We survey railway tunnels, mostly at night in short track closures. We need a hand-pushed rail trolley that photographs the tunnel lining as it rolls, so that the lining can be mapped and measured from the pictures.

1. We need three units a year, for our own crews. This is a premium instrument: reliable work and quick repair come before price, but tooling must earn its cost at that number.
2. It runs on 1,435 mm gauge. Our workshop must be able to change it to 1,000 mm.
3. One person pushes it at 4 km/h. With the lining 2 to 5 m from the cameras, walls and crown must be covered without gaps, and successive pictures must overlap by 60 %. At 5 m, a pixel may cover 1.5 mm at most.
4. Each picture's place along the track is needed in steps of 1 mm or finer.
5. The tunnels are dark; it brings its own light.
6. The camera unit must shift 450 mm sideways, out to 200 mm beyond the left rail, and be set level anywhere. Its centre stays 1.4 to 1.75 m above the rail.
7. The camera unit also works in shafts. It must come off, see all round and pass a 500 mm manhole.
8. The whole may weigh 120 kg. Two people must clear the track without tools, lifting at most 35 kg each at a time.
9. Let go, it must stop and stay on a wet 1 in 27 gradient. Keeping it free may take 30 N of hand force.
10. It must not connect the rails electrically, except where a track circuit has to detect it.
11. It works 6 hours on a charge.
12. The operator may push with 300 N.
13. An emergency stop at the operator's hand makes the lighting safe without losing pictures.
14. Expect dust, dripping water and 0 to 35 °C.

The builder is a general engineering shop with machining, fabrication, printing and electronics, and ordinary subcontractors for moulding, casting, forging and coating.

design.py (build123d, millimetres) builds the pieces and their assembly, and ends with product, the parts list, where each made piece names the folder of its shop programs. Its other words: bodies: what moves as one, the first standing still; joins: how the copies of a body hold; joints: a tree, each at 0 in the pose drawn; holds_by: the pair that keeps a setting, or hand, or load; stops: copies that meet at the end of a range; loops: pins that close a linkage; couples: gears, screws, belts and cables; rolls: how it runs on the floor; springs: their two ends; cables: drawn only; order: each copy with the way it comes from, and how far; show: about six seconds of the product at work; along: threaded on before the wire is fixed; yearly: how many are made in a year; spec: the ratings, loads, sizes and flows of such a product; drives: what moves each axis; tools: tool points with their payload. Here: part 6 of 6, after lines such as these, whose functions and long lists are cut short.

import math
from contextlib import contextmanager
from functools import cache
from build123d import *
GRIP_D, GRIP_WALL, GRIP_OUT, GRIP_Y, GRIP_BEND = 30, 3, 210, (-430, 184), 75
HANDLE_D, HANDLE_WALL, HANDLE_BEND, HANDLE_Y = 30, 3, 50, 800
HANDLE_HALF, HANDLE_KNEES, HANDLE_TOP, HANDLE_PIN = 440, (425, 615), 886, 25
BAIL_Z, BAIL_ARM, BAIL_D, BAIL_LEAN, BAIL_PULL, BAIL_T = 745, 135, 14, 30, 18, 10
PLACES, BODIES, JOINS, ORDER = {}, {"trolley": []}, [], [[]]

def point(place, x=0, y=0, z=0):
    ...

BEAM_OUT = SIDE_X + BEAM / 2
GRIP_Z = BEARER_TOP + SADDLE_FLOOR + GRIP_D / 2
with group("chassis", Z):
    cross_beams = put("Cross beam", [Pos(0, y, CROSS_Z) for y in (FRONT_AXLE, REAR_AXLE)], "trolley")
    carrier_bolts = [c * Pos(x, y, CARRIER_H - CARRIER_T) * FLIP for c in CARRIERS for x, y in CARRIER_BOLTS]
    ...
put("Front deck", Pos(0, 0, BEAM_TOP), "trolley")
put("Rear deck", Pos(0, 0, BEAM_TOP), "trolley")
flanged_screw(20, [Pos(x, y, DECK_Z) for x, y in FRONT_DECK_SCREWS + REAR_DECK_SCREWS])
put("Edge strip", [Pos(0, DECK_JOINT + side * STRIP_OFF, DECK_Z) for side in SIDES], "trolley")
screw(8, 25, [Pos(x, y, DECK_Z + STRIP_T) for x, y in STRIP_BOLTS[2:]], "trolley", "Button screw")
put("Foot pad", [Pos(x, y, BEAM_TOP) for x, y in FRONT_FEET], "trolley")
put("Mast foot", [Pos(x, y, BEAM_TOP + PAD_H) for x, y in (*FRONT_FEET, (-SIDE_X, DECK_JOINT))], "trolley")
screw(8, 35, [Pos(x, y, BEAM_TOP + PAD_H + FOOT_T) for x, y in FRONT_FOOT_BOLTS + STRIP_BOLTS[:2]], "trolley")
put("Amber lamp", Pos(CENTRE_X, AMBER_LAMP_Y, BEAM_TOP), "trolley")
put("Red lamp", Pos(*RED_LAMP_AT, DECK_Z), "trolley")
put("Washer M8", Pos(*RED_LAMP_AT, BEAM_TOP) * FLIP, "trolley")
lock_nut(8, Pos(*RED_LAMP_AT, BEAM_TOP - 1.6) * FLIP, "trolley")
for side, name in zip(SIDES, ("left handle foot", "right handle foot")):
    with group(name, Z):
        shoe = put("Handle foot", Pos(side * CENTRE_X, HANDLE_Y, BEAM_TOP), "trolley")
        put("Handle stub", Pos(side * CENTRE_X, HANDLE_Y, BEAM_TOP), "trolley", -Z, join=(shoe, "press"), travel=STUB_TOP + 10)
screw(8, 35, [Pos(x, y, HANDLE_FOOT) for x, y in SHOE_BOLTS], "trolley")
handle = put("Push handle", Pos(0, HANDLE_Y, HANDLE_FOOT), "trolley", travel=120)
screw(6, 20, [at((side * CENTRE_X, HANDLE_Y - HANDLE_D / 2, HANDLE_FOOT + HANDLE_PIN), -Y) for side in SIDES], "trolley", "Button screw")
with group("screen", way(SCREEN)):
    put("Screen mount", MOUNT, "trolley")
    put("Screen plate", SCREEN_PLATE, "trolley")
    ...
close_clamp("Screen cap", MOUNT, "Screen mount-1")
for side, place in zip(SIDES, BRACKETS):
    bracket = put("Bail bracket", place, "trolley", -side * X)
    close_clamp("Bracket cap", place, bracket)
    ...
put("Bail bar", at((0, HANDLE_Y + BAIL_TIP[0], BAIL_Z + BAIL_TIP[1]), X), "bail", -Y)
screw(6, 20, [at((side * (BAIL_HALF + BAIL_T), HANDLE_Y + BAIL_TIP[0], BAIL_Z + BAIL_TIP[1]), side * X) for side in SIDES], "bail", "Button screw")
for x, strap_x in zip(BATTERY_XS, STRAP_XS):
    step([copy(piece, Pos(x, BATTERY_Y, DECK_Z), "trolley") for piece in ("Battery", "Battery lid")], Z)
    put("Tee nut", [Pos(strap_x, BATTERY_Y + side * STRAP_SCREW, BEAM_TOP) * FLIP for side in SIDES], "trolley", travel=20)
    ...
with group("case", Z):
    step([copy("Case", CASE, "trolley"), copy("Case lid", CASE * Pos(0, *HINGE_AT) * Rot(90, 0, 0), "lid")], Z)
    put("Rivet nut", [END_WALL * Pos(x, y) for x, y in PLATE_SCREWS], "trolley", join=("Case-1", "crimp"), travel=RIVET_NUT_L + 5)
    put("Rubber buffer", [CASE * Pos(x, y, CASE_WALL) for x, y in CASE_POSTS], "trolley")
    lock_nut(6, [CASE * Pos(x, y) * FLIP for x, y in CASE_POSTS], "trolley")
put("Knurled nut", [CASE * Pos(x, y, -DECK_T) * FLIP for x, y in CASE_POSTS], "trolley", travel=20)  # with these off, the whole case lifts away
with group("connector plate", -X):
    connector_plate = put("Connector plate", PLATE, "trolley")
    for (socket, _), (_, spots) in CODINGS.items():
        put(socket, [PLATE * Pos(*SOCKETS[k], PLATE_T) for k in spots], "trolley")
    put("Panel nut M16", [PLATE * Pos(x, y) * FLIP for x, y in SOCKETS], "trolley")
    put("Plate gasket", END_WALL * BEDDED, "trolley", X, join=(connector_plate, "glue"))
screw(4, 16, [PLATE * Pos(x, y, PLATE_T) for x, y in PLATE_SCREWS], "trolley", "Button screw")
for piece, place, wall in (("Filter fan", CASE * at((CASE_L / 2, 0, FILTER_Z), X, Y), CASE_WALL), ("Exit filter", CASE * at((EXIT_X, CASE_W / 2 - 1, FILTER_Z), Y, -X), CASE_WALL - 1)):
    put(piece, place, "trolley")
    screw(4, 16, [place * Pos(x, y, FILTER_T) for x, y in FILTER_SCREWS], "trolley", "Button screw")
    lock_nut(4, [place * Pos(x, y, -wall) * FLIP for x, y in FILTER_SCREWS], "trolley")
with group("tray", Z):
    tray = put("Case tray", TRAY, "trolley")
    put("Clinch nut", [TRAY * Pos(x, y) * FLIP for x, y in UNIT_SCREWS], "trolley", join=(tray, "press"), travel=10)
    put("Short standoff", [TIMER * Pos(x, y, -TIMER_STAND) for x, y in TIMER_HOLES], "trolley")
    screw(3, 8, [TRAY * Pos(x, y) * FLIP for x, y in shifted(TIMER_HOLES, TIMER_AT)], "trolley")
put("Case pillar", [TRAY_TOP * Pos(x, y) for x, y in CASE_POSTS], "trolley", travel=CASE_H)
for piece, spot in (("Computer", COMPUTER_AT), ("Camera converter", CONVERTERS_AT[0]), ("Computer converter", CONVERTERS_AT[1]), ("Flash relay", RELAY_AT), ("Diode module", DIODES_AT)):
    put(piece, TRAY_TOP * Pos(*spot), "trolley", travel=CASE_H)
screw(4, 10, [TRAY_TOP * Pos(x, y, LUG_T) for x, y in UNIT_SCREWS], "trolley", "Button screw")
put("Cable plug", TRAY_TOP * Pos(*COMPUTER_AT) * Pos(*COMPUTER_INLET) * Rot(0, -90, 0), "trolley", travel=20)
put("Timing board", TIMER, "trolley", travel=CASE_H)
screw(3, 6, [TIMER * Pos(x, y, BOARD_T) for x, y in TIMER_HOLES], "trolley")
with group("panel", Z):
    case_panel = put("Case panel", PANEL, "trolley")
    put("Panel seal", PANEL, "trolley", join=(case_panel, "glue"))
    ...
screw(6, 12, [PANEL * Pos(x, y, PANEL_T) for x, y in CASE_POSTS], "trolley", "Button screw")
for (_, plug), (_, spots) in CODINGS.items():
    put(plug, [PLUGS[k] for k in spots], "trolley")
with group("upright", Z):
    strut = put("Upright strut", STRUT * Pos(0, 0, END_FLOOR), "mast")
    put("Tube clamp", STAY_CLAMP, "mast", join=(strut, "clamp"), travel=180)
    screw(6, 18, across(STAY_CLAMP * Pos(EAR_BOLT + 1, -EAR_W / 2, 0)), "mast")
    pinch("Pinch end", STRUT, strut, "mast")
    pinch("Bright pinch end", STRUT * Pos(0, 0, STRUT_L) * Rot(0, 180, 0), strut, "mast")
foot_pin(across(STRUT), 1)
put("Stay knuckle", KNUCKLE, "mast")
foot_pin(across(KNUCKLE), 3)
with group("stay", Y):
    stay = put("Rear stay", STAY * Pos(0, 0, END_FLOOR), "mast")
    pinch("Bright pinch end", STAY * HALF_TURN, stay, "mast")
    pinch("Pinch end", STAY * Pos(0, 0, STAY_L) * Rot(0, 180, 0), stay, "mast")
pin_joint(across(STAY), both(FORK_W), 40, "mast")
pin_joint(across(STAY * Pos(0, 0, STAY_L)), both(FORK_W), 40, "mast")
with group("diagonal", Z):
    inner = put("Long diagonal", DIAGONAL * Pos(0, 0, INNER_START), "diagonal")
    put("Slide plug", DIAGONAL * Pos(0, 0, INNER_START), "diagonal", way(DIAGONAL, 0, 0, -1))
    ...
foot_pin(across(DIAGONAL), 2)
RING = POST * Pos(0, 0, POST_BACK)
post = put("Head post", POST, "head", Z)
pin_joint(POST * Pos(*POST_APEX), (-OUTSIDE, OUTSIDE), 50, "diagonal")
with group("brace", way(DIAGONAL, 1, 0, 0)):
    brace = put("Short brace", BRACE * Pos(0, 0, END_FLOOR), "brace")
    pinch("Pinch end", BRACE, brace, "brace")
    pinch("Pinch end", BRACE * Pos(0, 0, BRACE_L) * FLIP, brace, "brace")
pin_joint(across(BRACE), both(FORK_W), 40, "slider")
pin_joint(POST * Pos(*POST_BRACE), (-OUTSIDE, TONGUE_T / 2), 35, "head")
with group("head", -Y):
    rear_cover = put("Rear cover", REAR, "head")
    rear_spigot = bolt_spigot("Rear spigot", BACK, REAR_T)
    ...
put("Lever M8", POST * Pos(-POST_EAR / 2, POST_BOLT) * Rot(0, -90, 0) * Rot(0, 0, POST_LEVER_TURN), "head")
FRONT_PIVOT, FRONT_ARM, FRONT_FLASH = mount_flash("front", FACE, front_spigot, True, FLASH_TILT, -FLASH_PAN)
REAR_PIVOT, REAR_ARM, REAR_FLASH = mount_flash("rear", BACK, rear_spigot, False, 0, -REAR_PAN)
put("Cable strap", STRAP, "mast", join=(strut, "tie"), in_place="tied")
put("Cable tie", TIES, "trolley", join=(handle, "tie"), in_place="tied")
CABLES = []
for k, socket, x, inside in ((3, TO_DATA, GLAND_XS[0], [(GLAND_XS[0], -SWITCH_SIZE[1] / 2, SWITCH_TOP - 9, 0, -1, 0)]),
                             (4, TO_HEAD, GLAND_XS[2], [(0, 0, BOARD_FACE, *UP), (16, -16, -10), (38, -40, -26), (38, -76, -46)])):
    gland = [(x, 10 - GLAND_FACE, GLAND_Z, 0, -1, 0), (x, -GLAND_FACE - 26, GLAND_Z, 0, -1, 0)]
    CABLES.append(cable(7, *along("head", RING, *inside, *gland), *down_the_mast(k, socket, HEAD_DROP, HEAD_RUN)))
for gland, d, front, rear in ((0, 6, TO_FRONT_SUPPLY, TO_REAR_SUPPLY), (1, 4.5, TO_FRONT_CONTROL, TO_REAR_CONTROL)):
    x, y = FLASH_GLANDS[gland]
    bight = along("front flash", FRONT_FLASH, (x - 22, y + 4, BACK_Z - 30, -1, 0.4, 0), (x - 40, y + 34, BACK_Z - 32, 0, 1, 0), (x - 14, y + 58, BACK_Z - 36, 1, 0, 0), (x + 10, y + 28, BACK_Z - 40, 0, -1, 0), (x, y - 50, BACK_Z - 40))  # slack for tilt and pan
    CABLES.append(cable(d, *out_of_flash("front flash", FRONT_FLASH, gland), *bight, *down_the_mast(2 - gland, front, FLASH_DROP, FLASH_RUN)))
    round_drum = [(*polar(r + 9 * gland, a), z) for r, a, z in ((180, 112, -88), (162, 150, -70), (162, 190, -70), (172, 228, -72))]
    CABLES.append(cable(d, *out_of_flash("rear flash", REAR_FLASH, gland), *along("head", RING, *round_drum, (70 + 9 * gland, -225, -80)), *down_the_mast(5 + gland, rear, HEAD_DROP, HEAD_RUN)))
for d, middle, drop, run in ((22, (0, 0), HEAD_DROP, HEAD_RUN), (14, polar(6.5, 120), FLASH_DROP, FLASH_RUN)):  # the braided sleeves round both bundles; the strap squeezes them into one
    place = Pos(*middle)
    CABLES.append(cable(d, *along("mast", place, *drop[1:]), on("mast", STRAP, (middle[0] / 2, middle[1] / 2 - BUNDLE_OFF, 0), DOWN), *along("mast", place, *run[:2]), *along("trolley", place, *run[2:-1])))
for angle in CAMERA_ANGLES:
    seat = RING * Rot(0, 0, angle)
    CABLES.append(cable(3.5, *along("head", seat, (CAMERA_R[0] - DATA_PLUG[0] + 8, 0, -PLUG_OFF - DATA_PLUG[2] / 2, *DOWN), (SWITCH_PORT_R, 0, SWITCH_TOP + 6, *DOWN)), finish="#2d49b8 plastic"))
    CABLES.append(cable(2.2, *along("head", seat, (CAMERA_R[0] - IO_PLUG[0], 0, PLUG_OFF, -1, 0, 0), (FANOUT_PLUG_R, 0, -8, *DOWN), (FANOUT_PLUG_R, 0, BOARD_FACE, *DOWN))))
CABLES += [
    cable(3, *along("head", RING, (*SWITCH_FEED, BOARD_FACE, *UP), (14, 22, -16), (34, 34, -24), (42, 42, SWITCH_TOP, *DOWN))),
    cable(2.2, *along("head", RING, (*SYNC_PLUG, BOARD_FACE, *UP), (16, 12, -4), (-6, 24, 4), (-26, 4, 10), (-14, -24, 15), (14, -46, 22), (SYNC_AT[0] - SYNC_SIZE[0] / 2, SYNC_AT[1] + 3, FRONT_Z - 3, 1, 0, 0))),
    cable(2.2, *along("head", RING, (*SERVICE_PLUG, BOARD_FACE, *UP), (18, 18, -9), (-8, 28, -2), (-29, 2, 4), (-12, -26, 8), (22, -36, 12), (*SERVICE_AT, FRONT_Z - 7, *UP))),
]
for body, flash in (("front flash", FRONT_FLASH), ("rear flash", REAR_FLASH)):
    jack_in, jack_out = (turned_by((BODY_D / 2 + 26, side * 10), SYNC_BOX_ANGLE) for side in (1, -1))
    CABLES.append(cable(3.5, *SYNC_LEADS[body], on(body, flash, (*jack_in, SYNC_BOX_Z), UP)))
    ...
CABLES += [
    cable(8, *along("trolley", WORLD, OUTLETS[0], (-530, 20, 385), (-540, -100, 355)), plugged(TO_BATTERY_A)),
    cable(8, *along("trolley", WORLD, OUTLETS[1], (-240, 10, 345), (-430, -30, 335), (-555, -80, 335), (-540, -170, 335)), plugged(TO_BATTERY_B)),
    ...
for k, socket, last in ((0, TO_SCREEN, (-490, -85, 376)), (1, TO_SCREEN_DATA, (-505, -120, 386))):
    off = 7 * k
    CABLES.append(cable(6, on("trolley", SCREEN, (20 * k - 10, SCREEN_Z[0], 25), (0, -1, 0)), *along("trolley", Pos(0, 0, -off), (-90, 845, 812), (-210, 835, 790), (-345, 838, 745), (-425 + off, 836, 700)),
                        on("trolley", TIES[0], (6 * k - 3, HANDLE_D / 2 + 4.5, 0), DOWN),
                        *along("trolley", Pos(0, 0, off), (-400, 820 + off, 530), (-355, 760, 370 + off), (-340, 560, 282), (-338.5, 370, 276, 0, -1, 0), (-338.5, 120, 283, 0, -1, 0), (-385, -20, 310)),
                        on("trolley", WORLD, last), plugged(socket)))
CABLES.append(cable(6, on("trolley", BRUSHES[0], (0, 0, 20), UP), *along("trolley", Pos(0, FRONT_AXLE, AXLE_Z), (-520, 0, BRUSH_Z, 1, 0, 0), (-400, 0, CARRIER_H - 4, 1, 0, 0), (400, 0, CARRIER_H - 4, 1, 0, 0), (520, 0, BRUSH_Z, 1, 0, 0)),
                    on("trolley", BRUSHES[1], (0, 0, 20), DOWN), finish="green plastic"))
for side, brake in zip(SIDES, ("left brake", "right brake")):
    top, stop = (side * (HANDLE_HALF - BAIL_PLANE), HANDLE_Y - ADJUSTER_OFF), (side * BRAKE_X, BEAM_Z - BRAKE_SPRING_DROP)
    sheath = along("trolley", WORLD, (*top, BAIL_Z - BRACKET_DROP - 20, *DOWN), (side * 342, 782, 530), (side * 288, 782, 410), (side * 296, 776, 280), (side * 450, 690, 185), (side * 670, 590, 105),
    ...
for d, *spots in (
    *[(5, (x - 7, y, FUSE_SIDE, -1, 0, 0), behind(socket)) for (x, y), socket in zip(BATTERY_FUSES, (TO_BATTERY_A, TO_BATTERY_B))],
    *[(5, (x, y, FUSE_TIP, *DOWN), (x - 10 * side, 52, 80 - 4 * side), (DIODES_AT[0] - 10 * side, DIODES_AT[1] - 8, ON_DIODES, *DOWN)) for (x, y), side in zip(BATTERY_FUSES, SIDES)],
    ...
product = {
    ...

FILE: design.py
    # 25.6 V, 5.5 A, flashes: through a 10 A fuse and the relay to both chargers (TO_FRONT_SUPPLY, TO_REAR_SUPPLY); when this supply drops, the discharge relay in each flash drains its capacitors.
    # Each flash gives 51 J up to 1.1 times a second, or less light more often near a wall.
    # 25.6 V, 1.1 A: through a 3 A fuse to the filter fan and the screen (TO_SCREEN), and on through the stop button on the screen, the same lead and the stop button in the case to the relay's coil.
    # 25.6 V, 5.4 A: through a 10 A fuse to both converters.
    # 19 V, 3.2 A: converter to the computer, which takes the cameras' data from the head's switch (TO_DATA), and video and touch to and from the screen (TO_SCREEN_DATA).
    # 12 V, 5 A: converter to the timing board, and on with the trigger line to the trigger board (TO_HEAD): twelve cameras and the switch. The sync boxes delay its pulse until the shutters are open.
    # Timing board: counts the encoder (TO_ODOMETER), enables the chargers and reads them ready (TO_FRONT_CONTROL, TO_REAR_CONTROL), all through clamped inputs, and drives the lamps (TO_AMBER, TO_RED).
    "cables": CABLES,
    "order": ORDER[0],
    "tools": [{"on": "Head post-1", "at": point(RING), "payload_kg": 0}],  # it carries only its own instruments
    "show": [
        {"move": {"mast brace": -300, "head level": 24, "front flash tilt": 10, "rear flash tilt": 12}, "seconds": 1.1},
        {"move": {"mast brace": 0, "head level": 0, "front flash tilt": 0, "rear flash tilt": 0}, "seconds": 1.1},
        {"move": {"front flash pan": 25, "rear flash pan": 25}, "seconds": 0.5},
        {"move": {"front flash pan": 0, "rear flash pan": 0, "case lid": 90, "bail": BAIL_PULL}, "seconds": 0.8},
        {"light": True, "seconds": 0.2},
        {"move": {"roll": 1500}, "seconds": 2.2, "steady": True},
        {"move": {"bail": 0}, "seconds": 0.4},
    ],
    "spec": {
        "grams": 103000,
        "volts": 24, "watts": 300, "run_hours": 6,
        "loads": [{"on": handle, "newtons": 300, "way": [0, -1, 0], "at": [HANDLE_HALF - HANDLE_BEND, HANDLE_Y, HANDLE_TOP]}, {"joint": "bail", "newtons": 200},
                  {"on": "Carrying handle-1", "newtons": 700, "way": [0, 0, 1], "at": [-BEAM_OUT - GRIP_OUT, sum(GRIP_Y) / 2, GRIP_Z]},
                  {"on": "Flash barrel-1", "newtons": 200, "way": [0, 0, -1], "at": point(FRONT_FLASH)}],
    },
}
